We supply laboratories that sinter, anneal and braze small parts in vacuum or clean gas.
They ask for a bottom-loading vacuum furnace that can be wheeled between rooms, and we expect to sell 50 a year.

1. Take a load up to 160 mm in diameter, 120 mm high and 4 kg, set down by hand at 850 to 1100 mm above the floor.
2. Reach 1050 °C in inert gas and 900 °C in vacuum, rising at 10 °C/min.
3. Hold 1 Pa with the customer's own pump, which connects by KF25. Inert gas comes and leaves by 6.35 mm (1/4 inch) tube, at up to 0.015 MPa above the room.
4. Let the load out hot and cool it quickly with the customer's nitrogen (2 bar, 8 mm hose), while the furnace keeps its heat for the next batch. From the start of opening until the heat is shut in again: 60 s at most.
5. Run from one single-phase outlet, 208 to 240 V, 20 A.
6. Use the customer's water chiller: 2 bar, 8 mm hose.
7. Be at most 1750 mm long, 700 mm deep and 1850 mm high, and at most 200 kg dry.
8. Stay upright when tilted 10° in any direction, with its wheels in their worst position.
9. Keep surfaces that people touch below 60 °C. Nothing powered may move while the loading door is open, and fingers must be kept from moving parts.
10. Run a stored programme of at least 20 steps unattended, and report over RS485. Overheating or loss of water must cut the heat without an operator.
11. This is a middle-priced laboratory machine. Cost matters, but a cracked chamber or a lost batch costs the customer more than a slightly dearer furnace.

The designer's answer:

## Loads that size the machine

A seal of 230 mm mean diameter leaves room for the load and its insulation. Vacuum then presses the closure upward with π × 0.115² × 101 kPa = 4.2 kN. Gas pushes it down: I set the relief valve at 0.02 MPa, above the brief's 0.015, which gives 0.83 kN. The lift must also squeeze the O-ring, for which I allow 1 kN.

## The choices that shape it

| Question | Chosen | Alternative | Why it loses |
|---|---|---|---|
| Chamber | quartz bell, heater outside | 3 mm nickel-alloy bell | 0.1 × 115 / 3 = 3.8 MPa at 900 °C, where the alloy creeps; an oval bell gets more oval each run |
| Lift | motor and self-locking screw | air cylinder | 2.3 kN at 6 bar takes a 70 mm bore, and a rod lock to hold the hot load if air fails |
| Closing the hot mouth | plate sliding 400 mm sideways | plate swinging on a corner post | about 5.4 kg at 280 mm puts 15 N m on one pivot, under a 6 mm gap |

The sliding plate costs an outrigger on the right, and with it some stability.

## Fitting the stroke under the heater

With the chamber closed, the hearth stands 250 mm above the shutter's underside, because an insulating block keeps the heat off the seal. A 120 mm load with 10 mm of clearance therefore needs 380 mm of stroke. I use 400 mm.

The lower limit switch stops the lift about 5 mm early, so the lowered hearth is 983 mm above the floor, with 137 mm free below the shutter table. I rate the load at 135 mm. The heated zone is 216 mm high, so its upper part goes unused; the lift already fills the cabinet.

## Closing without crushing

The stage flange meets the collar metal to metal. Its 5 mm O-ring lies in a 4 mm groove: 20% squeeze. Under vacuum, stage and bell press on the collar from both sides, so the lift carries none of the 4.2 kN.

Four 96 N/mm springs under the flange are set 5 mm short. With 1 mm more they give 4 × 96 × 6 = 2.3 kN. That covers gas, seal and about 160 N of stage and load.

The motor's 2.5 N m passes a 2:1 belt to a Tr20×4 screw: 2π × 4.75 × 0.35 / 0.004 = 2.6 kN, at 10 mm/s. The supply's current limit caps it near 3.5 kN. The screw's 15.5 mm core buckles at π² × 210 000 × 2833 / 450² = 29 kN.

Two 20 mm rods guide the carriage, and an acetal guide steadies the ram. Rods and tie bars hang the lift from the deck that carries the posts, so the closing force stays in the frame.

## Heat in, and heat kept off the seals

Two coils of 18.5 turns of 2 mm wire, 260 mm across, make 30.2 m and 14.5 Ω hot. They give 3.65 kW at 230 V and 3.0 kW at 208 V. At 10 °C/min, load and bell take about 1.1 kW and losses about 1 kW. The rest must heat the fibre.

The coils lie in twelve alumina combs with 6 mm to grow outward. The collar and the stage each have a water channel, in series. A cooled lip on the collar shades the bell's O-ring.

## Cooling the load beside a hot furnace

Four upright tubes with eight 1.5 mm jets each stand round the lowered load. The 5 mm bore of the supply hose (20 mm²) is smaller than the 32 jets together (57 mm²), so the hose limits the flow. The shutter carries a fibre slab on a rod and a small rail; a ball screw moves it at 40 mm/s.

## Materials and processes at 50 a year

No metal piece justifies a press tool or a casting pattern. Of the metal sections, only the ram's is extruded to order.

| Pieces | Material | Process | What it asks of the shape |
|---|---|---|---|
| Cabinet panels, outer guards, casing walls, box shell | steel DC01, 1.2 and 2 mm | laser, folding, powder coat | inner bend radius of one thickness; bare earth points |
| Cabinet frame | mild steel S235 | sawn square tube, welded | square cuts |
| Posts, rails, braces | aluminium 6063-T6 | sawn slotted profile | posts and stubs tapped M8 in the core; braces cut at an angle |
| Deck, lift base, carriage, platform | aluminium 6061-T6 | cut plate, milled or drilled | holes that place the lift made in jigs |
| Stage flange, collar | stainless steel 304 | turned, drilled, TIG welded | round grooves and channels |
| Shutter table, liner | stainless steel 304 | laser; liner also rolled | flat blanks |
| Bell, block shell, lance | quartz glass | flame-worked or drawn tube | ground faces on bell and shell |
| Insulation | ceramic fibre board | routed, or sawn from sleeves | simple blocks, rings and discs; pockets for the combs' ends |
| Coils; combs, bushes | FeCrAl; alumina | wound; fired | room to grow |

Motors, screws, bearings, valves, gauges, fittings, castors, controllers and switchgear are bought.

## Order of assembly

1. Weld the cabinet frame; fit castors and side panels.
2. Build the lift with deck, top and posts, and lower it in.
3. Add quench tubes, then the bay's lower right guard, which the braces shut in, then rails, braces and stage.
4. Set the shutter's table on the rails, then fit its screw drive, tray and motor.
5. Fit casing and collar, then insulating block, lance and bell from above. Shift the casing until the collar is central on the block.
6. Lower the hot zone over the bell as one unit.
7. Add valves, control box, covers, guards and door.

## Check against the brief

| Need | Verdict |
|---|---|
| 1 Load and height | Met: hearth 180 mm wide at 983 mm; 135 mm and 5 kg rated |
| 2 Temperatures, 10 °C/min | To be tested, first at 208 V. The furnace is rated at 1050 °C, as 1200 °C is more than the quartz bell bears for long |
| 3 Connections; 1 Pa | Connections met; vacuum to be tested |
| 4 Cooling; 60 s | Time met at rated speed: 40 + 10 = 50 s. Cooling rate to be tested |
| 5 Outlet | Met: at 240 V the heater takes 16.6 A hot and about 17.2 A cold, under 19 A with controls and drives |
| 6 Water | Connections met; flow through both loops in series to be tested |
| 7 Size, mass | Length and height met: about 1580 mm, with the motor lead's loop, and 1673 mm. Depth met: 607 mm, and 2 × (252 + 96.3) = 697 mm when both brake pedals are turned out to front and rear. The castors swivel 252 mm from the middle; pedals 5 mm longer would miss by 7 mm. Mass not shown: the budget was 160 kg, but the pieces add up to about 182 kg, and the changes below must fit into the 18 kg left; to be added up again, then weighed |
| 8 Tilt of 10° | Missed: with both right castors turned inward it tips toward the outrigger at about 8° (estimate) |
| 9 Below 60 °C | Missed at the door, and likewise at the bay's left and right guards: a load let out at 1050 °C sends the door 0.8 × 174 × 0.16 × 0.12 / (π × 0.245²) = 14 kW/m², which warms its unshaded 1.2 mm sheet by about 3 K/s. Rear guard to be tested behind its baffle. Casing to be tested: 110 m³/h of air carries off 950 W at a 27 K rise |
| 9 Door | Met for lift and shutter: the open door drops a relay in their motors' supply. Missed for the two fans, which run on behind their grilles |
| 9 Fingers | Missed: the shutter runs unguarded. A plate closes the 132 mm below the bay's right guard, where a hand would reach the lift |
| 10 Programme, cut-outs | Met in gas: 30 segments and RS485; flow switch, limiter and casing cut-out act on the heater's contactor. Missed in vacuum: only the two controllers' own alarms guard the bell from overheating, as the limiter trips at 1230 °C |
| 11 Cost | Not costed; the parts list has yet to be priced |

The shutter moves only while its selector is held. Its coupling still lets it push with 2π × 0.28 × 0.9 / 0.004 = 400 N, which can crush fingers.

As modelled, the right front castor must be braked with its wheel trailing outward, and nobody should lean on the table. Lowering is locked until the gauge reads room pressure. An open mouth drops the contactor, so the operator presses the green button again to hold heat behind the shutter. The flowmeter hangs on its tube and bends it if pushed, so it must get a bracket, which isn't in the model yet.

## Next steps

The model that follows doesn't have these changes yet, and 1 to 5 hold up its release.

1. Move the right castors further out under the outrigger. How far is to be worked out, for the 10° and for someone leaning on the table.
2. Guard the shutter's whole travel; step 1 must count the added mass. The slab slides out hot, so the guard must be shielded from it and tested against the 60 °C.
3. Add a second limiter, set lower, that the gauge switches in below room pressure. Its setting must allow 900 °C yet spare the evacuated bell, and is to be worked out.
4. Ask the buyer whether the fans may run on while the door is open, since they cool the casing.
5. Shade the door and the bay's left and right guards from the lowered load, as a baffle already shades the rear guard. How many layers keep them below 60 °C is to be worked out.

design.py (build123d, millimetres) builds the pieces and their assembly, and ends with product, the parts list, where each made piece names the folder of its shop programs. Its other words: bodies: what moves as one, the first standing still; joins: how the copies of a body hold; joints: a tree, each at 0 in the pose drawn; stops: copies that meet at the end of a range; couples: gears, screws, belts and cables; order: each copy with the way it comes from, and how far; show: about six seconds of the product at work; carries: the load of its use; yearly: how many are made in a year; spec: the ratings, loads, sizes and flows of such a product; drives: what moves each axis; tools: tool points with their payload; unit: two parts of one bought reducer or screw; harnesses: wires and cables with their ends, holds and runs, cut to length. Part 1 of 9:

FILE: design.py
"""Bottom-loading vacuum furnace, 1050 C, with a motor lift, a motor shutter and a gas quench."""

from functools import cache
from math import ceil, cos, degrees, pi, radians, sin, sqrt, tan

from build123d import *


# ---------------------------------------------------------------- sizes (the furnace's axis is x = y = 0)

SHEET, HEAVY_SHEET = 1.2, 2  # every inner bend radius is one thickness
SEAM = 0.5
VENT_D, VENT_PITCH = 5, 15

# Cabinet
CABINET, CABINET_TOP, CABINET_FOOT, SKIRT = 600, 680, 75, 40
BODY = CABINET / 2 - HEAVY_SHEET
CORNER_LEG, CORNER_SCREW = 45, 279
CORNER_TOP = CABINET_TOP - 2 * HEAVY_SHEET
LID_SCREW_Z, FOOT_SCREW_Z = 660, 88
PANEL_W, PANEL_TOP, PANEL_LIP = 2 * (BODY - CORNER_LEG - SEAM), 665, 15
PANEL_SCREW_X, PANEL_SCREW_Z = 150, (92, 653)
PULL_X, PULL_Z, PULL_W, PULL_H = 153, 545, 112, 44
PULL_CUT = (102, 34)
CASTOR_X, CASTOR_Y, CASTOR_H, CASTOR_HOLES, TRAIL = 257, 252, 100, 48, 40
WHEEL_D, WHEEL_W = 65, 26
FLOOR_TOP = CASTOR_H + HEAVY_SHEET
DECK_L, DECK_W, DECK_T = 580, 480, 10  # stiffens the lid and carries the lift
DECK_Z = CABINET_TOP - HEAVY_SHEET - DECK_T
CASTOR_PAD, CASTOR_PAD_T = 70, 6
LEG, LEG_WALL, LEG_R, LEG_Z = 25, 2, 3, FLOOR_TOP + CASTOR_PAD_T  # a frame of square tube carries the deck on the castors
LEG_L, FRAME_RAIL_L, FRAME_SCREW_Y, HEAD_HOLE = DECK_Z - LEG_Z, 2 * CASTOR_Y - LEG, 180, 12
HOSE_RAIL_Z, HOSE_RAIL_W, HOSE_RAIL_LIP = 430, 40, 20
SERVICE_Z, WATER_IN_Y, QUENCH_IN_Y, WATER_OUT_Y = 310, -110, 70, 150  # ports in the left side
FLOW_SWITCH_W, FLOW_SWITCH_L = 24, 72
BULKHEAD_NECK, ELBOW_H, ELBOW_REACH, PUSH_IN = 22, 14, 22, 16  # fittings for 8 mm hose
ENTRY_Y, LOOM_X, LEAD_X, SENSORS_X, WATER_XS = 268, 130, 80, -90, (-200, -150)  # entries in the top, behind the bay
HOSE_TIE_PITCH = 140

# Frame of 40 x 40 profile, slot I8
PROFILE, CORE_D = 40, 6.8
POST_X, POST_Y, POST_L = 180, 215, 510
BAY_X, BAY_Y, INNER_X, INNER_Y = POST_X + PROFILE / 2, POST_Y + PROFILE / 2, POST_X - PROFILE / 2, POST_Y - PROFILE / 2
RAIL_Z, RAIL_L, STUB_L = 1100, 510, 80
RAIL_TOP, RAIL_UNDER, RAIL_END = RAIL_Z + PROFILE / 2, RAIL_Z - PROFILE / 2, BAY_X + RAIL_L
END_BEAM_X = RAIL_END - 25
BRACKET_T, GUSSET_HOLE, BRACE_HOLE, BRACE_ANGLE = 5, 22, 70, 46
STUB_Z = CABINET_TOP + BRACE_HOLE
BRACE_WAY = Vector(cos(radians(BRACE_ANGLE)), 0, sin(radians(BRACE_ANGLE)))
BRACE_LOW_X = BAY_X + STUB_L
BRACE_HIGH_X = BRACE_LOW_X + (RAIL_UNDER - CABINET_TOP) / tan(radians(BRACE_ANGLE))
BRACE_FOOT_Z = CABINET_TOP + (CABINET / 2 - BRACE_LOW_X) * tan(radians(BRACE_ANGLE)) - PROFILE / 2 / BRACE_WAY.X
BRACE_L = (RAIL_UNDER - BRACE_FOOT_Z) / BRACE_WAY.Z

# Guards
DOOR_W, DOOR_H, DOOR_LIP, DOOR_Z, DOOR_Y = 404, 490, 9, 938, -BAY_Y - 10
SIGHT_D, SIGHT_Z = 18, DOOR_Z + 6.5 * VENT_PITCH
HINGE_X, HINGE_Y, HINGE_Z, HINGE_H, HINGE_HOLES, LEAF_T = -209, -251, (791, 1085), 60, 36, 6
HANDLE_X, HANDLE_HOLES, HANDLE_OUT = 186, 120, 36
SIDE_GUARD_H, SIDE_GUARD_Z, SIDE_GUARD_HOLES = 218, 921, 184
LOWER_GUARD_H, LOWER_GUARD_Z, LOWER_GUARD_EAR, LOWER_GUARD_SCREW_Z = 128, 746, 46, 705  # its ears pass under the brace stubs
GUARD_H, GUARD_Z, GUARD_HOLES = 480, 942, 420  # left and rear guards, upper part
INNER_GUARD_H, INNER_GUARD_Z, INNER_GUARD_HOLES = 96, 1068, 54  # keeps fingers from the stage where it passes the table
BAFFLE_W, BAFFLE_H, BAFFLE_Z, BAFFLE_HOLES = 300, 166, GUARD_Z + 6 * VENT_PITCH, (17 * VENT_PITCH, 9 * VENT_PITCH)

# Lift: all but the ram
STROKE, LIFT_LEAD, LIFT_SCREW_D, LIFT_SCREW_TOP = 400, 4, 20, 660
RAM, RAM_WALL, RAM_R, RAM_HOLES = 100, 3, 8, 82
BASE_TOP, BASE_T = 165, 12
LIFT_ROD_D, LIFT_ROD_X, LIFT_ROD_L, ROD_CHAMFER = 20, 100, DECK_Z - BASE_TOP, 1
LIFT_BUSH_D, BUSH_REACH, LIFT_NUT_D = 32, 34, 30  # LMF20; flange nut Tr20x4
FLOATING_SEAT_D = LIFT_BUSH_D + 1  # the right bush finds its rod with the stage up, and is then screwed tight
TIE_BAR, TIE_BAR_X, TIE_BAR_Y = 20, 60, 85
CARRIAGE_Z, CARRIAGE_T, CARRIAGE_W, HOSE_Y = 620, 15, 112, -39
BEARING_ID, BEARING_OD, BEARING_W = 15, 35, 11  # 7202
BEARING_Z = BASE_TOP + 4
BEARING_TOP, SHOULDER_D, SLEEVE_D, SLEEVE_L = BEARING_Z + 2 * BEARING_W, 29, 21, 10
HOUSING_D, HOUSING_CIRCLE, PILOT_D, PILOT_L = 64, 50, 40, 4
LOCKNUT_D, LOCKNUT_H = 25, 7
CAP_T, CAP_SPIGOT, CAP_GAP = 4, 2, 0.5  # the cap clamps the outer rings before it meets the housing
CAP_Z = BEARING_TOP + CAP_SPIGOT
LIFT_STOP_D, LIFT_STOP_H = 34, CARRIAGE_Z + CARRIAGE_T - BUSH_REACH - STROKE - BASE_TOP
RAM_GUIDE_W, RAM_GUIDE_T, RAM_PLAY, WIPER_W, WIPER_SQUEEZE = 140, 12, 1, 8, 0.8
SCREW_TUBE_D, SCREW_TUBE_ID, SCREW_TUBE_L, TIE_PITCH = 35, 31, STROKE + 30, 105
TUBE_FOOT_L, TUBE_FOOT_W, TUBE_FOOT_T, TUBE_FOOT_HOLES = 76, 46, 3, 60
LOOP_R = 80  # the stage's hoses hang in a U of ten diameters' radius
BELT_PITCH, BELT_W, BELT_Z, BELT_CENTRES, MOTOR_TEETH, SCREW_TEETH = 5, 15, 138, 124, 20, 40
PULLEY_W, JUNCTION_Z = 22, 450
GEARBOX_D, GEARBOX_SPIGOT, TAKE_UP = 60, 40, 4  # planetary 60; it slides to tension the belt
JACK_Y, JACK_BLOCK, JACK_HOLES, JACK_L = 70, 16, 26, 40
BELT_GUARD_W, BELT_GUARD_L, BELT_GUARD_H, BELT_GUARD_REAR, BELT_GUARD_TABS = 80, 204, 30, 22, 120
LIFT_FLAG_X, LIFT_FLAG_L, LIFT_FLAG_H, LIFT_FLAG_REACH, LIFT_FLAG_W = -105, 26, 22, 35, 10
LIFT_FLAG_DROP = 3.5  # the lift runs on 2 after the stage seats, which the deck's give takes up, and stops 5 short of its foot
FLAG_HOLES, LIFT_ADJUST, SHUTTER_ADJUST = 14, 8, 3  # a flag's slots set where its drive stops

# Chamber and stage
CASING_Z = CABINET_TOP + POST_L
BELL_OD, BELL_ID, BELL_H, BELL_RIM_D, BELL_RIM_T, BELL_Z = 230, 218, 340, 254, 10, 1260
CORD, GROOVE_W, SQUEEZED = 5, 6.4, 4
SEAL_R, CUSHION_R, PAD_T = 115, 122.5, 0.5
RIM_SEAT_D, RIM_PLAY, RIM_LINER_T, RIM_LINER_GAP = 261, 0.5, 3, 12  # the liner is split, as PTFE grows with the heat
COLLAR_R, COLLAR_FOOT_R, COLLAR_SPIGOT_R, COLLAR_FOOT_T = 142, 160, 132, 6
COLLAR_TOP = BELL_Z - PAD_T
JACKET_T, JACKET_H, CLAMP_H, CLAMP_CIRCLE = 2, 24, 20, 271
NIPPLE_HOLE, NIPPLE_BORE, GAS_SEAT_D, GAS_WAY_D, G18_DEPTH = 8, 5, 6.1, 4, 9
NIPPLE_D, NIPPLE_L, CONNECTOR_L = 16, 18, 20
THROAT_R, LIP_R, LIP_H = 99, 107, 20  # the collar's cooled lip stands inside the bell and shades its O-ring
LANCE_D, LANCE_BORE, LANCE_L, LANCE_SEAT_D, LANCE_SOCKET, LANCE_WAY_D = 5, 3, 290, 5.2, 25, 3.5
LANCE_R, LIP_TOP = (THROAT_R + LIP_R) / 2, BELL_Z + LIP_H
BELL_WALL, BELL_CROWN_R, BELL_KNUCKLE_R = (BELL_OD - BELL_ID) / 2, BELL_OD, 30
STAGE_R, STAGE_T, STAGE_RECESS, WATER_R, WATER_W, WATER_COVER_T = 135, 18, 6, 112, 20, 6
STAGE_Z = CASING_Z - STAGE_T
SPRING_L, SPRING_GRID, PLATFORM, PLATFORM_T, SHOULDER_HOLE = 50, 116, 150, 10, 8.2
PLATFORM_Z = STAGE_Z - SPRING_L - PLATFORM_T
HOT_H = 216
HOT_Z = BELL_Z + BELL_H - (BELL_OD - BELL_ID) / 2 - HOT_H
STAGE_BOLT_THREAD = 9
PLUG_D, PLUG_WALL, PLUG_PLAY, PLUG_CHAMFER, HEARTH_D, HEARTH_T = 188, 4, 2, 6, 180, 10
CORE_PLAY = 3  # under the shell's top, so that the shell always stands in its groove
PROBE_D, PROBE_L, PROBE_SOCKET = 6, 235, 16
PLUG_Z = CASING_Z - STAGE_RECESS
PLUG_H = HOT_Z - HEARTH_T - PLUG_Z

# Hot zone
WIRE_D, COIL_R, COIL_TURNS = 2, 130, 18.5  # two coils in series: 30.2 m of FeCrAl, 14.5 ohms hot
BAND_PITCHES = 3  # left unwound between the coils, where the thermocouples' tubes pass
COIL_LEVELS = round(2 * COIL_TURNS + BAND_PITCHES)
COIL_PITCH = HOT_H / COIL_LEVELS
LINK_Z, LINK_L = HOT_Z + COIL_TURNS * COIL_PITCH, BAND_PITCHES * COIL_PITCH
COIL_GROWTH = 6  # radial room: 2.4 for the heat, the rest for the wire's ageing and the fibre's shrinkage
MUFFLE_BORE_R = COIL_R + WIRE_D / 2 + COIL_GROWTH
COMB_COUNT, COMB_T, COMB_W, COMB_NOTCH, COMB_END, COMB_GAP = 12, 6, 12, 2.6, 21, 0.5
COMB_FACE = MUFFLE_BORE_R - COIL_R - COMB_GAP
POCKET_L, POCKET_W, POCKET_R, ROOF_POCKET = COMB_W + 2, COMB_T + 1.2, 2.5, 16
MUFFLE_R, FIBRE_R, FIBRE_PLAY, LINER_T = 160, 204, 1.5, 0.8
LINER_R = FIBRE_R + 0.5
HOT_TRAY, HOT_TRAY_Z = 412, 1292
NECK_RING_D, NECK_RING_T = 260, 12
FIBRE_Z, MUFFLE_Z, ROOF_Z, FIBRE_TOP = HOT_TRAY_Z + HEAVY_SHEET, HOT_Z - 9, HOT_Z + HOT_H + 10, 1656
PILLAR_X, PILLAR_Y, PILLAR_D, PILLAR_THREAD = 110, 195, 16, 14
TAIL_ANGLE, TAIL_D, BUSH_D, TERMINAL_R, LEAD_PLAY, LINER_PLAY = 45, 4, 10, 212, 0.4, 4
CONTROL_PROBE_Z, PROBE_PITCH, CONTROL_PROBE_L = HOT_Z + HOT_H / 2, 22, 88
PROBE_TUBE_ID, PROBE_TUBE_L, PROBE_TUBE_END = 7, 92, 2
CUTOUT_Z, CUTOUT_D, CUTOUT_H, CUTOUT_STUD = 1567, 16, 12, 5
SLING_X, SLING_Y, SLING_D, SLING_EAR = 136, 184, 14, 46

# Casing and control box
CASING_X, CASING_Y, CASING_H, CASING_LIP, CASING_FLOOR_T = 240, 235, 480, 22, 4
CASING_TOP, CASING_MID, CASING_FLOOR_TOP = CASING_Z + CASING_H, CASING_Z + CASING_H / 2, CASING_Z + CASING_FLOOR_T
LIP_SCREW_Y = CASING_Y - 13
AIR_SLOT, AIR_ROWS = (5, 50), 60  # outlets of the cooling air
FRONT_PLATE_W, FRONT_PLATE_H, FRONT_SCREW_X, FRONT_SCREW_PITCH = 446, 440, 215, 212
BOX_W, BOX_H = 200, 355
BOX_X, BOX_END, BOX_Z, BOX_MID = CASING_X + BOX_W / 2, CASING_X + BOX_W, CASING_TOP - BOX_H, CASING_TOP - BOX_H / 2
RECESS_W, RECESS_H, RECESS_R, RECESS_DEPTH, FASCIA_T = 144, 318, 12, 20, 2
FASCIA_Y = -CASING_Y + SHEET + RECESS_DEPTH
CONTROLLER_Z, BUTTON_Z, BUTTON_PITCH = (1606, 1530), (1462, 1412, 1362), 58
FAN, FAN_T, FAN_HOLES, GRILLE_T, FAN_Y, FAN_Z, DATA_Z = 120, 25, 105, 2, -67, 1497, 1368
GUARD_RIBS, GUARD_RIB_PITCH, GUARD_RIB_R = 4, 8, 37  # rings on the guard's face, which keep the pad in
GEAR_PLATE_X = CASING_X + 10 + HEAVY_SHEET  # face of the electrical mounting plate
FAN_PLATE_W, FAN_PLATE_HOLES, FAN_WAY = 160, 144, 126  # the casing's fan comes out through the wall
DIN_Z, DIN_H = 1585, 7.5
BOARD_W, BOARD_H, BOARD_T, BOARD_R, BOARD_INSET = 90, 130, 1.6, 2, 5
DUCT_Y, DUCT_Z, DUCT_L, DUCT_W, DUCT_H = 55, 1485, 270, 25, 45
SUPPLY_Z, SUPPLY_RAIL_L, SUPPLY_PITCH = 1400, 110, 40
MOUNT_H, CONTROLLER_DEPTH, STATION_DEPTH = 4, 100, 45
LACING_X, LACING_Z, LACING_L, LACING_W, LACING_FOOT, LACING_DROP = 398, 1490, 200, 20, 36, 85
CONDUIT_X, CONDUIT_Y = 418, 182
DIN_UNITS = {  # width, height, shoulder, depth, poles
    "Circuit breaker": (36, 82, 44, 68, 2), "Fuse holder": (18, 80, 40, 60, 1), "Contactor": (45, 78, 58, 82, 5),
    "Water relay": (16, 78, 40, 65, 2), "Terminal strip": (37.2, 48, 34, 40, 6), "Signal strip": (103.5, 48, 34, 40, 23), "Junction strip": (121.5, 48, 34, 40, 27),
    "Drive supply": (55, 90, 40, 90, 6), "Control supply": (22.5, 90, 40, 90, 2), "Temperature limiter": (22.5, 90, 40, 90, 4),
}

# Shutter
SHUTTER_STROKE, SHUTTER_LEAD = 400, 4
TABLE_T, TABLE_END, TABLE_STEP, TABLE_HOLE_D = 3, 900, 590, 284
TABLE_TOP = RAIL_TOP + TABLE_T
TRAY_L, TRAY_W, TRAY_H, TRAY_Z, TRAY_BAR_T = 390, 286, 56, TABLE_TOP + 5, 5
SLAB_L, SLAB_DISH_D, SLAB_DISH_DEPTH = 300, 220, 15
WINDOW_D, WINDOW_W = TABLE_HOLE_D + 10, 266  # in the tray's floor: only the slab faces the hot load
SUPPORT_H, SHIM_T = 27, 3  # SK16 support
ROD_D, ROD_Y, ROD_Z, ROD_ENDS = 16, -TRAY_W / 2 - 19, TABLE_TOP + SHIM_T + SUPPORT_H, (-POST_X, END_BEAM_X)  # SC16 blocks
BLOCK_X = (251, 531)
DRIVE_Y, RISER_T = 168, 12
DRIVE_Z = TABLE_TOP + RISER_T + 22  # BK 10
FIXED_END_X, FREE_END_X = 668, -100
NUT_BLOCK_L, NUT_BLOCK_W, NUT_BLOCK_Z = 60, 49, TABLE_TOP + 13
SLIDER_X, MINI_RAIL_X, MINI_RAIL_L, MINI_PITCH = SHUTTER_STROKE + 15, -10, 450, 25  # far guide, mini rail 12
STAND_H, STOP_D, STOP_H, FREE_STAND_T, FREE_SOLE_T = 41, 10, 23, 12, 8
FREE_SEAT_D, FREE_SHOULDER_D, BALL_NUT_D, SCREW_WAY_D = 22, 18, 24, 14  # housing seat 608; ball nut 1204
SHUTTER_ROD_L = ROD_ENDS[1] - ROD_ENDS[0] + 16
MOTOR_X, MOTOR_Y, MOTOR_BRACKET_T = 755, DRIVE_Y + 10, 3
MOTOR_ANGLE, MOTOR_BRACKET_W, MOTOR_BOSS_HOLE = (70, 30), 64, 24
HOOD_X, HOOD_L, HOOD_W, HOOD_H, HOOD_TABS, HOOD_HOLE = 823, 150, 84, 104, 100, 9
TAB_W, TAB_L, TAB_HOLE = 18, 15, 8
SENSOR_W, SENSOR_NOSE, SENSOR_GAP, SHIELD_XS, SHIELD_GAP, SHIELD_T = 18, 26, 1.5, (-28, 14), 5, 0.8
BALL_FLANGE_W, BALL_FLANGE_D, BALL_FLANGE_T = 30, 40, 10  # ball nut 1204
FLAG_Z, OPEN_FLAG_X, OPEN_FLAG_L, OPEN_FLAG_REACH, OPEN_FLAG_W = TABLE_TOP + 9, 485, 40, 34, 17
LOOM_D, CABLE_D, LEAD_D, FAN_LEAD_D, SENSOR_LEAD_D, SIGNAL_D, HOSE_D, CLIP_EYE, BUSH_HOLE, BUSH_BORE = 13, 10, 5.6, 4.2, 3.9, 3, 8, 9, 12, 9

# Vacuum, gas and quench
PORT_Z, KF_LEG, KF_GAP, PIPE_OD, PIPE_ID = 1240, 50, 4, 28, 24  # KF25
VALVE_X = -489
CROSS_X = VALVE_X + 2 * KF_LEG + KF_GAP  # gauge cross
PORT_FACE_X, KF_STUB_L, PORT_SEAT_R = CROSS_X + KF_LEG + KF_GAP, 20, 136
PIRANI_L, GAUGE_PLUG_THREAD, GAUGE_PLUG_H, GAUGE_PLUG_REACH = 90, 7, 18, 26
GAS_OD, GAS_ID, GAS_BEND = 6, 4, 15  # metric tube between collar and valves
SUPPLY_OD = 6.35  # gas inlet and outlet for 1/4 inch tube
INLET_Y, INLET_ANGLE, INLET_VALVE_X, FLOWMETER_X, FLOWMETER_PORTS = -55, 200, -450, -608, 97
OUTLET_Y, OUTLET_ANGLE, OUTLET_VALVE_X, OUTLET_VALVE_Z = -100, 215, -418, 1198
GAS_SOCKET = 12  # from a needle valve's middle to the end of its tube
TUBE_CLAMP_T, TUBE_CLAMP_H, TUBE_CLAMP_SLIT, TUBE_CLAMP_END, TUBE_CLAMP_X = 10, 38, 1, 5, 22  # on the gauge cross's two legs
HEADER, HEADER_WALL, HEADER_R, HEADER_Z, HEADER_TAB_T = 25, 2, 3, 922, 3  # quench header
RISER_D, RISER_FOOT, TUBE_WALL, JET_D = 12, 635, 1, 1.5
ARM_D, BLOW_D, BLOW_L, BLOW_Z, BLOW_SOCKET = 10, 14, 150, 960, 8  # the jets stand round the load on the lowered hearth
BLOW_FRONT, BLOW_REAR = (146, -130), (122, 140)

# Metric fasteners
PITCH = {3: 0.5, 4: 0.7, 5: 0.8, 6: 1, 8: 1.25}
CLEAR = {3: 3.4, 4: 4.5, 5: 5.5, 6: 6.6, 8: 9}
COUNTERBORE, COUNTERSINK = {3: 6, 4: 8}, {8: 18}
CLINCH = {4: (5.4, 7.9, 2), 5: (6.4, 8.7, 2), 6: (8.7, 11, 4)}  # hole, body, height
G18, G18_PITCH = 9.73, 0.907
BREAK, SLIP = 0.5, 0.04  # chamfer on turned edges; a pilot's play, taken off the shaft
STUD_COLLAR, LUG_T = 2, 0.8  # an earth stud's bare collar, and the ring lug on it

# ---------------------------------------------------------------- places

X, Y, Z = Vector(1, 0, 0), Vector(0, 1, 0), Vector(0, 0, 1)
PLACES = {}


class Copies(list):
    """The places of some copies of one piece, with their names in the assembly."""

    def __init__(self, piece, places):
        super().__init__([places] if isinstance(places, Location) else places)
        every = PLACES.setdefault(piece, [])
        self.names = [f"{piece}-{len(every) + k + 1}" for k in range(len(self))]
        every.extend(self)


def seat(at, out, across=None):
    """A place with its z along out and its x along across."""
    return Plane(origin=at, z_dir=out, x_dir=across or (X if abs(out.Z) > 0.99 else Z.cross(out))).location


def on(out, level, points, across=None):
    """Seats on the plane at that level that looks along out; points give the other two coordinates."""
    k = [abs(v) for v in out].index(1)
    return [seat((*p[:k], level, *p[k:]), out, across) for p in points]


def both(half, middle=0):
    return (middle - half, middle + half)


def grid(us, vs):
    return [(u, v) for u in us for v in vs]


def square(side, u=0, v=0):
    return grid(both(side / 2, u), both(side / 2, v))


def row(count, pitch, middle=0):
    return [middle + (k - (count - 1) / 2) * pitch for k in range(count)]


def polar(r, angle):
    return (r * cos(radians(angle)), r * sin(radians(angle)))


def circle(d, count, start=45):
    return [polar(d / 2, start + k * 360 / count) for k in range(count)]


def radial(r, angle, z):
    return seat((*polar(r, angle), z), Vector(*polar(1, angle)))


def within(places, spots):
    return [p * s for p in places for s in spots]


def sunk(places, depth):
    return within(places, [Pos(0, 0, -depth)])


def behind(places, depth):
    """Seats on the far side of a grip, looking the other way."""
    return within(places, [Pos(0, 0, -depth) * Rot(180, 0, 0)])


def in_plan(places):
    return [tuple(p.position)[:2] for p in places]


def in_beam(screws):
    """Slot nuts under these screws, in the top slot of a cross beam."""
    return on(Z, RAIL_TOP, in_plan(screws), Y)


def earth_nuts(studs):
    return Copies("Flange nut M4", sunk(studs, -STUD_COLLAR - LUG_T))


def axis_of(place):
    return Plane(place).z_dir


# Cabinet
QUARTERS = [Rot(0, 0, 90 * k) for k in range(4)]
PANEL_MID = (CABINET_FOOT + PANEL_TOP) / 2
FLOOR_PAN = Copies("Floor pan", seat((0, 0, FLOOR_TOP), -Z))
CORNERS = Copies("Corner post", within(QUARTERS, [Pos(BODY, BODY, CABINET_FOOT)]))
RIGHT_PANEL = Copies("Right panel", seat((BODY, 0, PANEL_MID), -X))
LEFT_PANEL = Copies("Left panel", seat((-BODY, 0, PANEL_MID), X))
FRONT_PANEL = Copies("Front panel", seat((0, -BODY, PANEL_MID), Y))
REAR_PANEL = Copies("Rear panel", seat((0, BODY, PANEL_MID), -Y))
CABINET_LID = Copies("Cabinet top", seat((0, 0, CABINET_TOP), -Z))
PULLS = Copies("Recessed pull", on(-Y, -BODY, grid(both(PULL_X), [PULL_Z])))
LID_SCREWS = Copies("Button screw M6x10", within(QUARTERS, on(X, CABINET / 2, grid(both(CORNER_SCREW), [LID_SCREW_Z]))))
FOOT_SCREWS = Copies("Button screw M6x10", within(QUARTERS, on(X, BODY, grid(both(CORNER_SCREW), [FOOT_SCREW_Z]))))
LID_NUTS = Copies("Clinch nut M6", behind(LID_SCREWS, HEAVY_SHEET + SHEET))
FOOT_NUTS = Copies("Clinch nut M6", behind(FOOT_SCREWS, HEAVY_SHEET + SHEET))
PANEL_LOW_SCREWS = Copies("Pan screw M4x8", within(QUARTERS[::2], on(-Y, -BODY, grid(both(PANEL_SCREW_X), PANEL_SCREW_Z[:1]))))
PANEL_HIGH_SCREWS = Copies("Pan screw M4x8", within(QUARTERS[::2], on(-Y, -CABINET / 2, grid(both(PANEL_SCREW_X), PANEL_SCREW_Z[1:]))))
FRONT_PANEL_NUTS = Copies("Clinch nut M4", behind(PANEL_HIGH_SCREWS[:2], HEAVY_SHEET + SHEET))
REAR_PANEL_NUTS = Copies("Clinch nut M4", behind(PANEL_HIGH_SCREWS[2:], HEAVY_SHEET + SHEET))
PANEL_LOW_NUTS = Copies("Clinch nut M4", behind(PANEL_LOW_SCREWS, HEAVY_SHEET + SHEET))
CASTORS = Copies("Castor plate", [Pos(u * CASTOR_X, v * CASTOR_Y, CASTOR_H) for u, v in ((1, -1), (-1, 1), (-1, -1), (1, 1))])
# The brake locks wheel and swivel. Braked as drawn, the machine stands at 10 degrees with the door open;
# with both right castors turned inward it tips toward the outrigger at 7.8, so it is rolled on level floors only.
SWIVELS = [p * Rot(0, 0, turn) for p, turn in zip(CASTORS, (15, 0, 0, -70))]
BRAKE_FORKS = Copies("Castor brake fork", SWIVELS[:2])
PLAIN_FORKS = Copies("Castor fork", SWIVELS[2:])
AXLE = seat((TRAIL, 0, WHEEL_D / 2 - CASTOR_H), Y)
WHEELS = Copies("Castor wheel", within(SWIVELS, [AXLE]))
CASTOR_SCREWS = Copies("Button screw M6x12", within(CASTORS, on(-Z, -3, square(CASTOR_HOLES))))
CASTOR_PADS = Copies("Castor pad", sunk(CASTORS, -HEAVY_SHEET))
LEGS = Copies("Frame leg", sunk(CASTOR_PADS, -CASTOR_PAD_T))
MID_RAILS = Copies("Frame rail", on(Y, -FRAME_RAIL_L / 2, grid(both(CASTOR_X), [HOSE_RAIL_Z - HEAVY_SHEET - LEG / 2])))
TOP_RAILS = Copies("Frame rail", on(Y, -FRAME_RAIL_L / 2, grid(both(CASTOR_X), [DECK_Z - LEG / 2])))
FRAME_SCREWS = Copies("Cap screw M6x10", on(-Z, DECK_Z - LEG_WALL, grid(both(CASTOR_X), both(FRAME_SCREW_Y))))
LOOP_Y = HOSE_Y - 2 * LOOP_R
HOSE_RAIL = Copies("Hose rail", Pos(0, LOOP_Y, HOSE_RAIL_Z - HEAVY_SHEET))
RAIL_ELBOWS = Copies("Bulkhead elbow", [Pos(x, LOOP_Y, HOSE_RAIL_Z) * Rot(0, 0, 150) for x in (30, -30)])
RAIL_ELBOW_NUTS = Copies("Panel nut M16", behind(RAIL_ELBOWS, HEAVY_SHEET))
RAIL_GLAND = Copies("Probe lead gland", Pos(0, LOOP_Y, HOSE_RAIL_Z))
RAIL_GLAND_NUT = Copies("Panel nut M8", behind(RAIL_GLAND, HEAVY_SHEET))
WATER_INLET = Copies("Water bulkhead", on(-X, -BODY, [(WATER_IN_Y, SERVICE_Z)]))
FLOW_SWITCH = Copies("Flow switch", on(X, SHEET - BODY, [(WATER_OUT_Y, SERVICE_Z)]))
QUENCH_VALVE = Copies("Quench valve", on(-X, -BODY, [(QUENCH_IN_Y, SERVICE_Z)]))
QUENCH_LEVER = Copies("Quench valve lever", within(QUENCH_VALVE, [seat((0, 12, 22), Y, X)]))
SERVICE_NUTS = Copies("Panel nut M16", behind(WATER_INLET + FLOW_SWITCH + QUENCH_VALVE, SHEET))
CABINET_GLAND = Copies("Loom gland", on(Z, CABINET_TOP, [(LOOM_X, ENTRY_Y)]))
CABINET_GLAND_NUT = Copies("Panel nut M20", behind(CABINET_GLAND, HEAVY_SHEET))
LEAD_GLAND = Copies("Lead gland", on(Z, CABINET_TOP, [(LEAD_X, ENTRY_Y)]))
TOP_HOSE_GLANDS = Copies("Hose gland", on(Z, CABINET_TOP, grid(WATER_XS, [ENTRY_Y])))
TOP_BUSHES = Copies("Cable bush", on(Z, CABINET_TOP, [(SENSORS_X, ENTRY_Y), (INNER_X - CLIP_EYE, -POST_Y)]))
ENTRY_NUTS = Copies("Panel nut M16", behind(LEAD_GLAND + TOP_HOSE_GLANDS, HEAVY_SHEET))

# Lift
BASE_Z, CARRIAGE_TOP = BASE_TOP - BASE_T, CARRIAGE_Z + CARRIAGE_T
ROD_SPOTS, BAR_SPOTS = grid(both(LIFT_ROD_X), [0]), grid(both(TIE_BAR_X), [TIE_BAR_Y])
DECK = Copies("Deck plate", Pos(0, 0, DECK_Z))
LIFT_BASE = Copies("Lift base", Pos(0, 0, BASE_Z))
LIFT_RODS = Copies("Lift rod", on(Z, BASE_TOP, ROD_SPOTS))
LIFT_STOPS = Copies("Lift stop", LIFT_RODS)
LIFT_STOP_SCREWS = Copies("Set screw M4x6", within(LIFT_STOPS, on(-Y, -LIFT_ROD_D / 2 - 6, [(0, LIFT_STOP_H / 2)])))
TIE_BARS = Copies("Tie bar", on(Z, BASE_TOP, BAR_SPOTS))
BASE_SCREWS = Copies("Cap screw M8x30", on(-Z, BASE_Z, ROD_SPOTS + BAR_SPOTS))
DECK_SCREWS = Copies("Countersunk screw M8x25", on(Z, DECK_Z + DECK_T, ROD_SPOTS + BAR_SPOTS))
HOUSING = Copies("Bearing housing", Pos(0, 0, BASE_TOP))
BEARING_CAP = Copies("Bearing cap", Pos(0, 0, CAP_Z))
HOUSING_SCREWS = Copies("Cap screw M5x45", on(Z, CAP_Z + CAP_T, circle(HOUSING_CIRCLE, 4)))
OUTER_RINGS = Copies("Lift bearing outer", [Pos(0, 0, BEARING_Z + k * BEARING_W) for k in range(2)])
INNER_RINGS = Copies("Lift bearing inner", OUTER_RINGS)
LIFT_SCREW = Copies("Lift screw", Pos(0, 0, BEARING_TOP))
SLEEVE = Copies("Bearing sleeve", Pos(0, 0, BEARING_Z - SLEEVE_L))
LOCKNUT = Copies("Bearing locknut", Pos(0, 0, BEARING_Z - SLEEVE_L - LOCKNUT_H))
PULLEY_KEY = Copies("Pulley key", seat((3.5, 0, BELT_Z), X, Z))
SCREW_PULLEY = Copies("Screw pulley", Pos(0, 0, BELT_Z))
MOTOR_PULLEY = Copies("Motor pulley", Pos(0, BELT_CENTRES, BELT_Z))
PULLEY_SCREWS = Copies("Set screw M4x6", [seat((-12, 0, BELT_Z), -X), seat((-13, BELT_CENTRES, BELT_Z), -X)])
BELT = Copies("Lift belt", Pos(0, 0, BELT_Z))
LIFT_MOTOR = Copies("Lift motor case", seat((0, BELT_CENTRES, BASE_TOP), -Z))
LIFT_SHAFT = Copies("Lift motor shaft", LIFT_MOTOR)
LIFT_MOTOR_SCREWS = Copies("Hexagon screw M5x20", within(LIFT_MOTOR, on(Z, BASE_T, circle(52, 4))))  # planetary 60; a spanner reaches them over the taut belt
TENSION_BLOCK = Copies("Tension block", Pos(0, JACK_Y, BASE_TOP))
TENSION_BLOCK_SCREWS = Copies("Cap screw M5x25", within(TENSION_BLOCK, on(Z, JACK_BLOCK, grid(both(JACK_HOLES / 2), [0]))))
TENSION_BOLT = Copies("Hexagon screw M6x40", on(-Y, BELT_CENTRES - GEARBOX_D / 2 - JACK_L, [(0, BASE_TOP + JACK_BLOCK / 2)]))
TENSION_NUT = Copies("Nut M6", within(TENSION_BLOCK, on(-Y, -JACK_BLOCK / 2, [(0, JACK_BLOCK / 2)])))
BELT_GUARD = Copies("Belt guard", Pos(0, BELT_CENTRES / 2, BASE_Z - BELT_GUARD_H) * QUARTERS[1])
BELT_GUARD_SCREWS = Copies("Cap screw M4x10", within(BELT_GUARD, on(-Z, BELT_GUARD_H - SHEET, grid(both(BELT_GUARD_TABS / 2), both(BELT_GUARD_W / 2 + TAB_HOLE)))))
CARRIAGE = Copies("Carriage", Pos(0, 0, CARRIAGE_Z))
LIFT_NUT = Copies("Lift nut", Pos(0, 0, CARRIAGE_Z))
LIFT_NUT_SCREWS = Copies("Cap screw M5x20", on(-Z, CARRIAGE_Z - 10, circle(41, 4)))
GREASE_NIPPLE = Copies("Grease nipple", on(Y, CARRIAGE_W / 2, [(0, CARRIAGE_Z + CARRIAGE_T / 2)]))
LIFT_BUSHES = Copies("Lift bush", on(Z, CARRIAGE_TOP, ROD_SPOTS))
BUSH_SCREWS = Copies("Cap screw M5x20", within(LIFT_BUSHES, on(Z, 8, circle(43, 4))))  # LMF20
HOSE_GLANDS = Copies("Hose gland", on(-Z, CARRIAGE_Z, grid((18, -18), [HOSE_Y]), Y))
PROBE_LEAD_GLAND = Copies("Probe lead gland", seat((0, HOSE_Y, CARRIAGE_Z), -Z, Y))
LIFT_RAM = Copies("Ram", Pos(0, 0, CARRIAGE_TOP))
SCREW_TUBE = Copies("Screw tube", LIFT_RAM)
TUBE_FOOT = Copies("Tube foot", LIFT_RAM)
TUBE_FOOT_SCREWS = Copies("Cap screw M5x16", within(TUBE_FOOT, on(Z, TUBE_FOOT_T, grid(both(TUBE_FOOT_HOLES / 2), [0]))))
RAM_LOW_SCREWS = Copies("Cap screw M8x30", on(-Z, CARRIAGE_Z, square(RAM_HOLES)))
RAM_GUIDE = Copies("Ram guide", Pos(0, 0, DECK_Z - RAM_GUIDE_T))
RAM_GUIDE_SCREWS = Copies("Cap screw M5x20", within(RAM_GUIDE, on(-Z, 0, square(120))))
RAM_WIPER = Copies("Ram wiper", DECK)
LIFT_LIMITS = Copies("Limit sensor", on(-X, -TIE_BAR_X - TIE_BAR / 2, grid([TIE_BAR_Y], (CARRIAGE_Z - STROKE, CARRIAGE_TOP)), -Y))
SENSOR_HOLES = on(Z, SENSOR_W, grid([0], both(5.25)))
LIFT_LIMIT_SCREWS = Copies("Cap screw M3x25", within(LIFT_LIMITS, SENSOR_HOLES))
LIFT_FLAG = Copies("Lift flag", seat((LIFT_FLAG_X, CARRIAGE_W / 2, CARRIAGE_Z + CARRIAGE_T / 2), Y, X))
LIFT_FLAG_SCREWS = Copies("Pan screw M4x8", within(LIFT_FLAG, on(Z, SHEET, grid(both(FLAG_HOLES / 2), [0]))))
JUNCTION_RAIL = Copies("Junction rail", seat((0, TIE_BAR_Y + TIE_BAR / 2, JUNCTION_Z), Y))
JUNCTION_SCREWS = Copies("Pan screw M4x8", within(JUNCTION_RAIL, on(Z, 1, grid(both(TIE_BAR_X), [0]))))
JUNCTION = Copies("Junction strip", sunk(JUNCTION_RAIL, -DIN_H))
FRAME_EARTH = Copies("Earth screw", on(Y, TIE_BAR_Y + TIE_BAR / 2, [(TIE_BAR_X, JUNCTION_Z - 110)]))
FRAME_EARTH_NUT = earth_nuts(FRAME_EARTH)

# Stage
LIFT_PLATFORM = Copies("Platform", Pos(0, 0, PLATFORM_Z))
RAM_HIGH_SCREWS = Copies("Cap screw M8x30", on(Z, PLATFORM_Z + PLATFORM_T, square(RAM_HOLES)))
STAGE_SPRINGS = Copies("Stage spring", on(Z, PLATFORM_Z + PLATFORM_T, square(SPRING_GRID)))
STAGE_BOLTS = Copies("Shoulder screw", on(-Z, PLATFORM_Z, square(SPRING_GRID)))
STAGE = Copies("Stage flange", Pos(0, 0, STAGE_Z))
WATER_COVER = Copies("Water cover", Pos(0, 0, STAGE_Z - WATER_COVER_T))
STAGE_ELBOWS = Copies("Water elbow", [seat((s * WATER_R, 0, STAGE_Z - WATER_COVER_T), -Z, -s * X) for s in (1, -1)])
PROBE_GLAND = Copies("Probe gland", seat((0, 0, STAGE_Z), -Z))
STAGE_PROBE = Copies("Stage thermocouple", Pos(0, 0, HOT_Z))
STAGE_SEAL = Copies("Chamber O-ring", Pos(0, 0, CASING_Z - SQUEEZED / 2))
PLUG_CORE = Copies("Thermal block core", Pos(0, 0, CASING_Z))
PLUG_SHELL = Copies("Thermal block shell", Pos(0, 0, PLUG_Z))
HEARTH = Copies("Hearth plate", Pos(0, 0, HOT_Z - HEARTH_T))

# Frame
POST_SPOTS = grid(both(POST_X), both(POST_Y))
POSTS = Copies("Post", on(Z, CABINET_TOP, POST_SPOTS))
POST_LOW_SCREWS = Copies("Cap screw M8x30", on(-Z, DECK_Z, POST_SPOTS))
RAILS = Copies("Outrigger rail", on(X, BAY_X, grid(both(POST_Y), [RAIL_Z])))
RAIL_CAPS = Copies("Rail cap", sunk(RAILS, -RAIL_L))
STUBS = Copies("Brace stub", on(X, BAY_X, grid(both(POST_Y), [STUB_Z])))
BAY_BEAM = Copies("Cross beam", seat((-POST_X, -INNER_Y, RAIL_Z), Y))
END_BEAM = Copies("Cross beam", seat((END_BEAM_X, -INNER_Y, RAIL_Z), Y))
BRACES = Copies("Brace", [seat((CABINET / 2, y, BRACE_FOOT_Z), BRACE_WAY, Y) for y in both(POST_Y)])
ARM_GUSSETS = Copies("Gusset", [seat((BAY_X, y, z), up, X) for y in both(POST_Y) for z, up in ((RAIL_TOP, Z), (RAIL_UNDER, -Z), (STUB_Z + PROFILE / 2, Z))])
BAY_GUSSETS = Copies("Gusset", [seat((-POST_X, s * INNER_Y, RAIL_UNDER), -Z, -s * Y) for s in (-1, 1)])
END_GUSSETS = Copies("Gusset", [seat((END_BEAM_X - PROFILE / 2, s * INNER_Y, RAIL_Z), -X, -s * Y) for s in (-1, 1)])
GUSSET_SOLE, GUSSET_BACK = [seat((GUSSET_HOLE, 0, BRACKET_T), Z, X)], [seat((BRACKET_T, 0, GUSSET_HOLE), X, Z)]
GUSSET_SCREWS = Copies("Button screw M8x16", within(PLACES["Gusset"], GUSSET_SOLE + GUSSET_BACK))
POST_NUTS = Copies("Slot nut M8", sunk(within(ARM_GUSSETS + BAY_GUSSETS, GUSSET_BACK), BRACKET_T))
BAY_BEAM_NUTS = Copies("Slot nut M8", sunk(within(BAY_GUSSETS, GUSSET_SOLE), BRACKET_T))
END_BEAM_NUTS = Copies("Slot nut M8", sunk(within(END_GUSSETS, GUSSET_SOLE), BRACKET_T))
HIGH_BRACKETS = Copies("Upper brace bracket", on(-Z, RAIL_UNDER, grid([BRACE_HIGH_X], both(POST_Y)), -X))
LOW_BRACKETS = Copies("Lower brace bracket", on(X, BRACE_LOW_X, grid(both(POST_Y), [CABINET_TOP]), Z))
BRACKET_SOLE = [Pos(BRACE_HOLE, 0, BRACKET_T)]


def bracket_back(angle):
    return [Rot(0, -angle, 0) * Rot(180, 0, 0) * BRACKET_SOLE[0]]


BRACKET_SCREWS = Copies("Button screw M8x16", within(HIGH_BRACKETS + LOW_BRACKETS, BRACKET_SOLE))
BRACE_SCREWS = Copies("Button screw M8x16", within(HIGH_BRACKETS, bracket_back(BRACE_ANGLE)) + within(LOW_BRACKETS, bracket_back(90 - BRACE_ANGLE)))
BRACE_NUTS = Copies("Slot nut M8", sunk(BRACE_SCREWS, BRACKET_T))
RAIL_NUTS = Copies("Slot nut M8", sunk(within(ARM_GUSSETS, GUSSET_SOLE) + within(END_GUSSETS, GUSSET_BACK) + BRACKET_SCREWS[:2], BRACKET_T))
LEAD_CLIPS = Copies("Cable clip", on(-Z, RAIL_UNDER, [(END_BEAM_X, -40), (430, POST_Y), (310, POST_Y)]))

# Quench
QUENCH_HEADER = Copies("Quench header", Pos(0, POST_Y, HEADER_Z))
HEADER_TABS = Copies("Header tab", [seat((s * INNER_X, POST_Y, HEADER_Z), -s * X) for s in (1, -1)])
HEADER_SCREWS = Copies("Button screw M6x12", within(HEADER_TABS, [seat((0, -35, HEADER_TAB_T), Z, Y)]))
QUENCH_RISER = Copies("Quench riser", Pos(0, POST_Y, RISER_FOOT))
RISER_UNION = Copies("Riser union", Pos(0, POST_Y, RISER_FOOT))
ARM_ROOT_Y = POST_Y - HEADER / 2 + 3
LONG_ARMS = Copies("Long quench arm", [Pos(x, ARM_ROOT_Y, HEADER_Z) for x in both(BLOW_FRONT[0])])
SHORT_ARMS = Copies("Short quench arm", [Pos(x, ARM_ROOT_Y, HEADER_Z) for x in both(BLOW_REAR[0])])
BLOW_TUBES = Copies("Blow tube", [seat((x, y, BLOW_Z), Z, Vector(-x, -y)) for half, y in (BLOW_FRONT, BLOW_REAR) for x in both(half)])
BLOW_PLUGS = Copies("Blow tube plug", behind(BLOW_TUBES, -BLOW_L))

# Guards
DOOR = Copies("Door", seat((0, DOOR_Y, DOOR_Z), Y))
FIXED_LEAVES = Copies("Hinge frame leaf", [Pos(HINGE_X, HINGE_Y, z) for z in HINGE_Z])
DOOR_LEAVES = Copies("Hinge door leaf", FIXED_LEAVES)
HINGE_ROWS = [z for middle in HINGE_Z for z in both(HINGE_HOLES / 2, middle)]
FIXED_LEAF_SCREWS = Copies("Button screw M6x20", on(-X, HINGE_X, grid([-POST_Y], HINGE_ROWS), Z))
DOOR_LEAF_SCREWS = Copies("Button screw M6x12", on(-Y, DOOR_Y - LEAF_T, grid([-POST_X], HINGE_ROWS)))
DOOR_NUTS = Copies("Clinch nut M6", behind(DOOR_LEAF_SCREWS, LEAF_T + SHEET))
HANDLE = Copies("Door handle", seat((HANDLE_X, DOOR_Y, DOOR_Z), -Y, Z))
HANDLE_SCREWS = Copies("Pan screw M4x8", on(Y, DOOR_Y + SHEET, grid([HANDLE_X], both(HANDLE_HOLES / 2, DOOR_Z))))
DOOR_SWITCH = Copies("Door switch", seat((INNER_X, -POST_Y, DOOR_Z), -X, Z))
DOOR_SWITCH_SCREWS = Copies("Button screw M6x20", within(DOOR_SWITCH, on(Z, 9, grid(both(22), [0]))))
DOOR_EARTH = Copies("Earth stud", on(Y, DOOR_Y + SHEET, [(-140, CABINET_TOP + 90)]))
LID_EARTH = Copies("Earth stud", on(Z, CABINET_TOP, [(-135, -195)]))
DOOR_EARTH_NUT, LID_EARTH_NUT = earth_nuts(DOOR_EARTH), earth_nuts(LID_EARTH)
DOOR_LEAD_CLIP = Copies("Cable clip", seat((INNER_X, -POST_Y, 830), -X, Z))
DECK_MOUNTS = Copies("Tie mount", on(-Z, DECK_Z, grid([160], (-140, -50, 40)), Y) + on(-Z, DECK_Z, [(110, 110)]) + on(-Z, DECK_Z, [(SENSORS_X, 205)], Y)
                     + on(-Z, DECK_Z, [(95, 190)], X + Y))
SIDE_GUARD = Copies("Side guard", seat((BAY_X, 0, SIDE_GUARD_Z), X))
LEFT_GUARD = Copies("Left guard", seat((-BAY_X, 0, GUARD_Z), -X))
REAR_GUARD = Copies("Rear guard", seat((0, BAY_Y, GUARD_Z), Y))
BAFFLE_STUDS = Copies("Weld standoff", on(-Y, BAY_Y, grid(both(BAFFLE_HOLES[0] / 2), both(BAFFLE_HOLES[1] / 2, BAFFLE_Z))))
BAFFLE = Copies("Heat baffle", seat((0, BAY_Y - RECESS_DEPTH, BAFFLE_Z), -Y))
BAFFLE_SCREWS = Copies("Pan screw M4x8", sunk(BAFFLE_STUDS, -RECESS_DEPTH - SHIELD_T))
INNER_GUARD = Copies("Inner guard", seat((INNER_X - SHEET, 0, INNER_GUARD_Z), X))
INNER_GUARD_SCREWS = Copies("Button screw M6x12", on(-X, INNER_X - SHEET, grid(both(POST_Y), both(INNER_GUARD_HOLES / 2, INNER_GUARD_Z)), Z))
GUARD_BUSH = Copies("Guard bush", on(Y, BAY_Y + SHEET, [(SENSORS_X, GUARD_Z + 13 * VENT_PITCH)]))  # sensor leads stay outside the hot bay
GUARD_MOUNTS = Copies("Tie bridge", on(Y, BAY_Y + SHEET, grid([SENSORS_X], (780, 900, 1020)), Z) + on(Y, BAY_Y + SHEET, grid((70, 170), [1080])))
RAIL_MOUNT = Copies("Tie mount", on(Y, BAY_Y, [(300, RAIL_Z)], X + 1.5 * Z))
DROP_MOUNTS = Copies("Tie bridge", [seat((x, BAY_Y + SHEET, z), Y, Z + lean * X) for x, z, lean in (
    (185, 925, 0.6), (140, 815, 0.2), (180, 1045, 2), (95, 945, 0.3), (LEAD_X, 815, 0))])
HOSE_MOUNTS = Copies("Tie bridge", on(Y, BAY_Y + SHEET, grid((-185, WATER_XS[1]), row(3, HOSE_TIE_PITCH, 968)), Z))
THUMB_SCREWS = Copies("Guard screw", on(X, BAY_X + SHEET, grid(both(POST_Y), both(SIDE_GUARD_HOLES / 2, SIDE_GUARD_Z)), Z))
LOWER_GUARD = Copies("Lower side guard", seat((BAY_X + SHEET, 0, LOWER_GUARD_Z), -X))
LOWER_GUARD_SCREWS = Copies("Button screw M6x12", on(X, BAY_X + SHEET, grid(both(POST_Y), [LOWER_GUARD_SCREW_Z]), Z))
GUARD_ROWS = both(GUARD_HOLES / 2, GUARD_Z)
GUARD_SCREWS = Copies("Button screw M6x12", on(-X, -BAY_X - SHEET, grid(both(POST_Y), GUARD_ROWS), Z) + on(Y, BAY_Y + SHEET, grid(both(POST_X), GUARD_ROWS), Z))
GUARD_NUTS = Copies("Slot nut M6", sunk(THUMB_SCREWS + GUARD_SCREWS + INNER_GUARD_SCREWS + LOWER_GUARD_SCREWS, SHEET) + sunk(FIXED_LEAF_SCREWS + DOOR_SWITCH_SCREWS, 9) + sunk(HEADER_SCREWS, HEADER_TAB_T))

# Shutter
TABLE = Copies("Shutter table", Pos(0, 0, RAIL_TOP))
TABLE_SCREWS = Copies("Button screw M6x12", on(Z, TABLE_TOP, grid((-POST_X, END_BEAM_X), both(120)) + grid((300, 600, END_BEAM_X), both(POST_Y))))
TABLE_BUSH = Copies("Table bush", Pos(560, DRIVE_Y, TABLE_TOP))
TABLE_MOUNTS = Copies("Tie mount", on(-Z, RAIL_TOP, grid((310, 405), [180]))
                      + [seat((830, 130, RAIL_TOP), -Z, X + Y / 2), seat((770, 10, RAIL_TOP), -Z, X / 2 + Y), seat((475, 180, RAIL_TOP), -Z)])
TABLE_BAY_NUTS = Copies("Slot nut M6", in_beam(TABLE_SCREWS[:2]))

TABLE_END_NUTS = Copies("Slot nut M6", in_beam(TABLE_SCREWS[2:4]))
TABLE_RAIL_NUTS = Copies("Slot nut M6", sunk(TABLE_SCREWS[4:], TABLE_T))
TRAY = Copies("Shutter tray", Pos(SHUTTER_STROKE, 0, TRAY_Z))
TRAY_INSIDE = TRAY_W / 2 - SHEET - TRAY_BAR_T
TRAY_BARS = Copies("Tray bar", [Pos(SHUTTER_STROKE, y, TRAY_Z) for y in (-TRAY_INSIDE - TRAY_BAR_T, TRAY_INSIDE)])
SLAB = Copies("Shutter slab", Pos(SHUTTER_STROKE, 0, TRAY_Z + SHEET))
RETAINERS = Copies("Slab retainer", within(SLAB, within(QUARTERS[::2], [Pos(SLAB_L / 2, 0, 0)])))
RETAINER_SCREWS = Copies("Pan screw M4x6", within(RETAINERS, on(-Z, -SHEET, grid([14], both(100)))))
RETAINER_NUTS = Copies("Hard clinch nut M4", behind(RETAINER_SCREWS, 2 * SHEET))
SHUTTER_ROD = Copies("Shutter rod", seat((ROD_ENDS[0] - 8, ROD_Y, ROD_Z), X))
ROD_STAND = Copies("Rod stand", Pos(ROD_ENDS[0], ROD_Y, TABLE_TOP))
ROD_STAND_SCREWS = Copies("Cap screw M4x55", within(ROD_STAND, on(Z, STAND_H, grid([0], both(12.5)))))
ROD_STAND_NUTS = Copies("Slot nut M4", in_beam(ROD_STAND_SCREWS))
SUPPORT_SHIM = Copies("Support shim", Pos(ROD_ENDS[1], ROD_Y, TABLE_TOP))
ROD_SUPPORT = Copies("Rod support", sunk(SUPPORT_SHIM, -SHIM_T))
SUPPORT_SCREWS = Copies("Cap screw M5x25", within(ROD_SUPPORT, on(Z, 8, grid([0], both(19)))))
SUPPORT_NUTS = Copies("Slot nut M5", in_beam(SUPPORT_SCREWS))
PINCH_SCREW = Copies("Cap screw M4x16", within(ROD_SUPPORT, on(-Y, -8, [(0, 39.5)])))
ROD_BLOCKS = Copies("Rod block", on(-Y, -TRAY_W / 2, grid(BLOCK_X, [ROD_Z])))
ROD_BLOCK_SCREWS = Copies("Cap screw M4x35", within(ROD_BLOCKS, on(Z, 29, grid(both(17), both(18)))))
MINI_RAIL = Copies("Mini rail", Pos(MINI_RAIL_X + MINI_RAIL_L / 2, DRIVE_Y, TABLE_TOP))
MINI_HOLES = on(Z, 4.5, grid(row(MINI_RAIL_L // MINI_PITCH, MINI_PITCH), [0]))
MINI_RAIL_SCREWS = Copies("Cap screw M3x8", within(MINI_RAIL, MINI_HOLES[:9:2] + MINI_HOLES[9::2]))
SLIDER = Copies("Mini block", Pos(SLIDER_X, DRIVE_Y, TABLE_TOP))
NUT_BLOCK = Copies("Nut block", Pos(SHUTTER_STROKE, DRIVE_Y, DRIVE_Z))
SLIDER_SCREWS = Copies("Cap screw M3x35", on(Z, NUT_BLOCK_Z + 32, square(20, SLIDER_X, DRIVE_Y)))
NUT_BLOCK_SCREWS = Copies("Cap screw M4x45", on(Y, TRAY_W / 2 + 39, grid(both(14, SHUTTER_STROKE + 1), both(16, DRIVE_Z + 0.5))))
BALL_NUT = Copies("Shutter nut", seat((SHUTTER_STROKE - NUT_BLOCK_L / 2, DRIVE_Y, DRIVE_Z), -X))
SHUT_FLAG = Copies("Shut flag", sunk(BALL_NUT, -BALL_FLANGE_T))
BALL_NUT_SCREWS = Copies("Cap screw M4x20", within(SHUT_FLAG, on(Z, SHEET, circle(32, 4))))
BALL_NUT_NIPPLE = Copies("Grease nipple", within(BALL_NUT, [seat((-BALL_FLANGE_W / 2, 0, BALL_FLANGE_T / 2), -X, Z)]))
OPEN_FLAG = Copies("Open flag", seat((OPEN_FLAG_X, TRAY_W / 2, FLAG_Z + OPEN_FLAG_W / 2), Y, X))
OPEN_FLAG_SCREWS = Copies("Pan screw M4x8", within(OPEN_FLAG, on(Z, HEAVY_SHEET, grid(both(FLAG_HOLES / 2, -25), [0]))))
BALL_SCREW = Copies("Shutter screw", seat((FIXED_END_X, DRIVE_Y, DRIVE_Z), X))
FIXED_END = Copies("Fixed bearing block", Pos(FIXED_END_X + 12.5, DRIVE_Y, TABLE_TOP + RISER_T))
FREE_END = Copies("Bearing stand", Pos(FREE_END_X, DRIVE_Y, TABLE_TOP))
FIXED_RACE = Copies("Fixed bearing race", BALL_SCREW)
FREE_RACE = Copies("Free bearing inner", seat((FREE_END_X, DRIVE_Y, DRIVE_Z), -X))
FREE_OUTER = Copies("Free bearing outer", FREE_RACE)
BEARING_RISER = Copies("Bearing riser", sunk(FIXED_END, RISER_T))
RISER_SCREWS = Copies("Cap screw M4x20", on(Z, TABLE_TOP + 7.5, grid([END_BEAM_X], both(11, DRIVE_Y))))
RISER_NUTS = Copies("Slot nut M4", in_beam(RISER_SCREWS))
FIXED_END_SCREWS = Copies("Cap screw M6x35", within(FIXED_END, on(Z, 26, grid(both(6.5), both(23)))))
FREE_END_SCREWS = Copies("Cap screw M5x16", within(FREE_END, on(Z, FREE_SOLE_T, grid([-22], both(12)))))
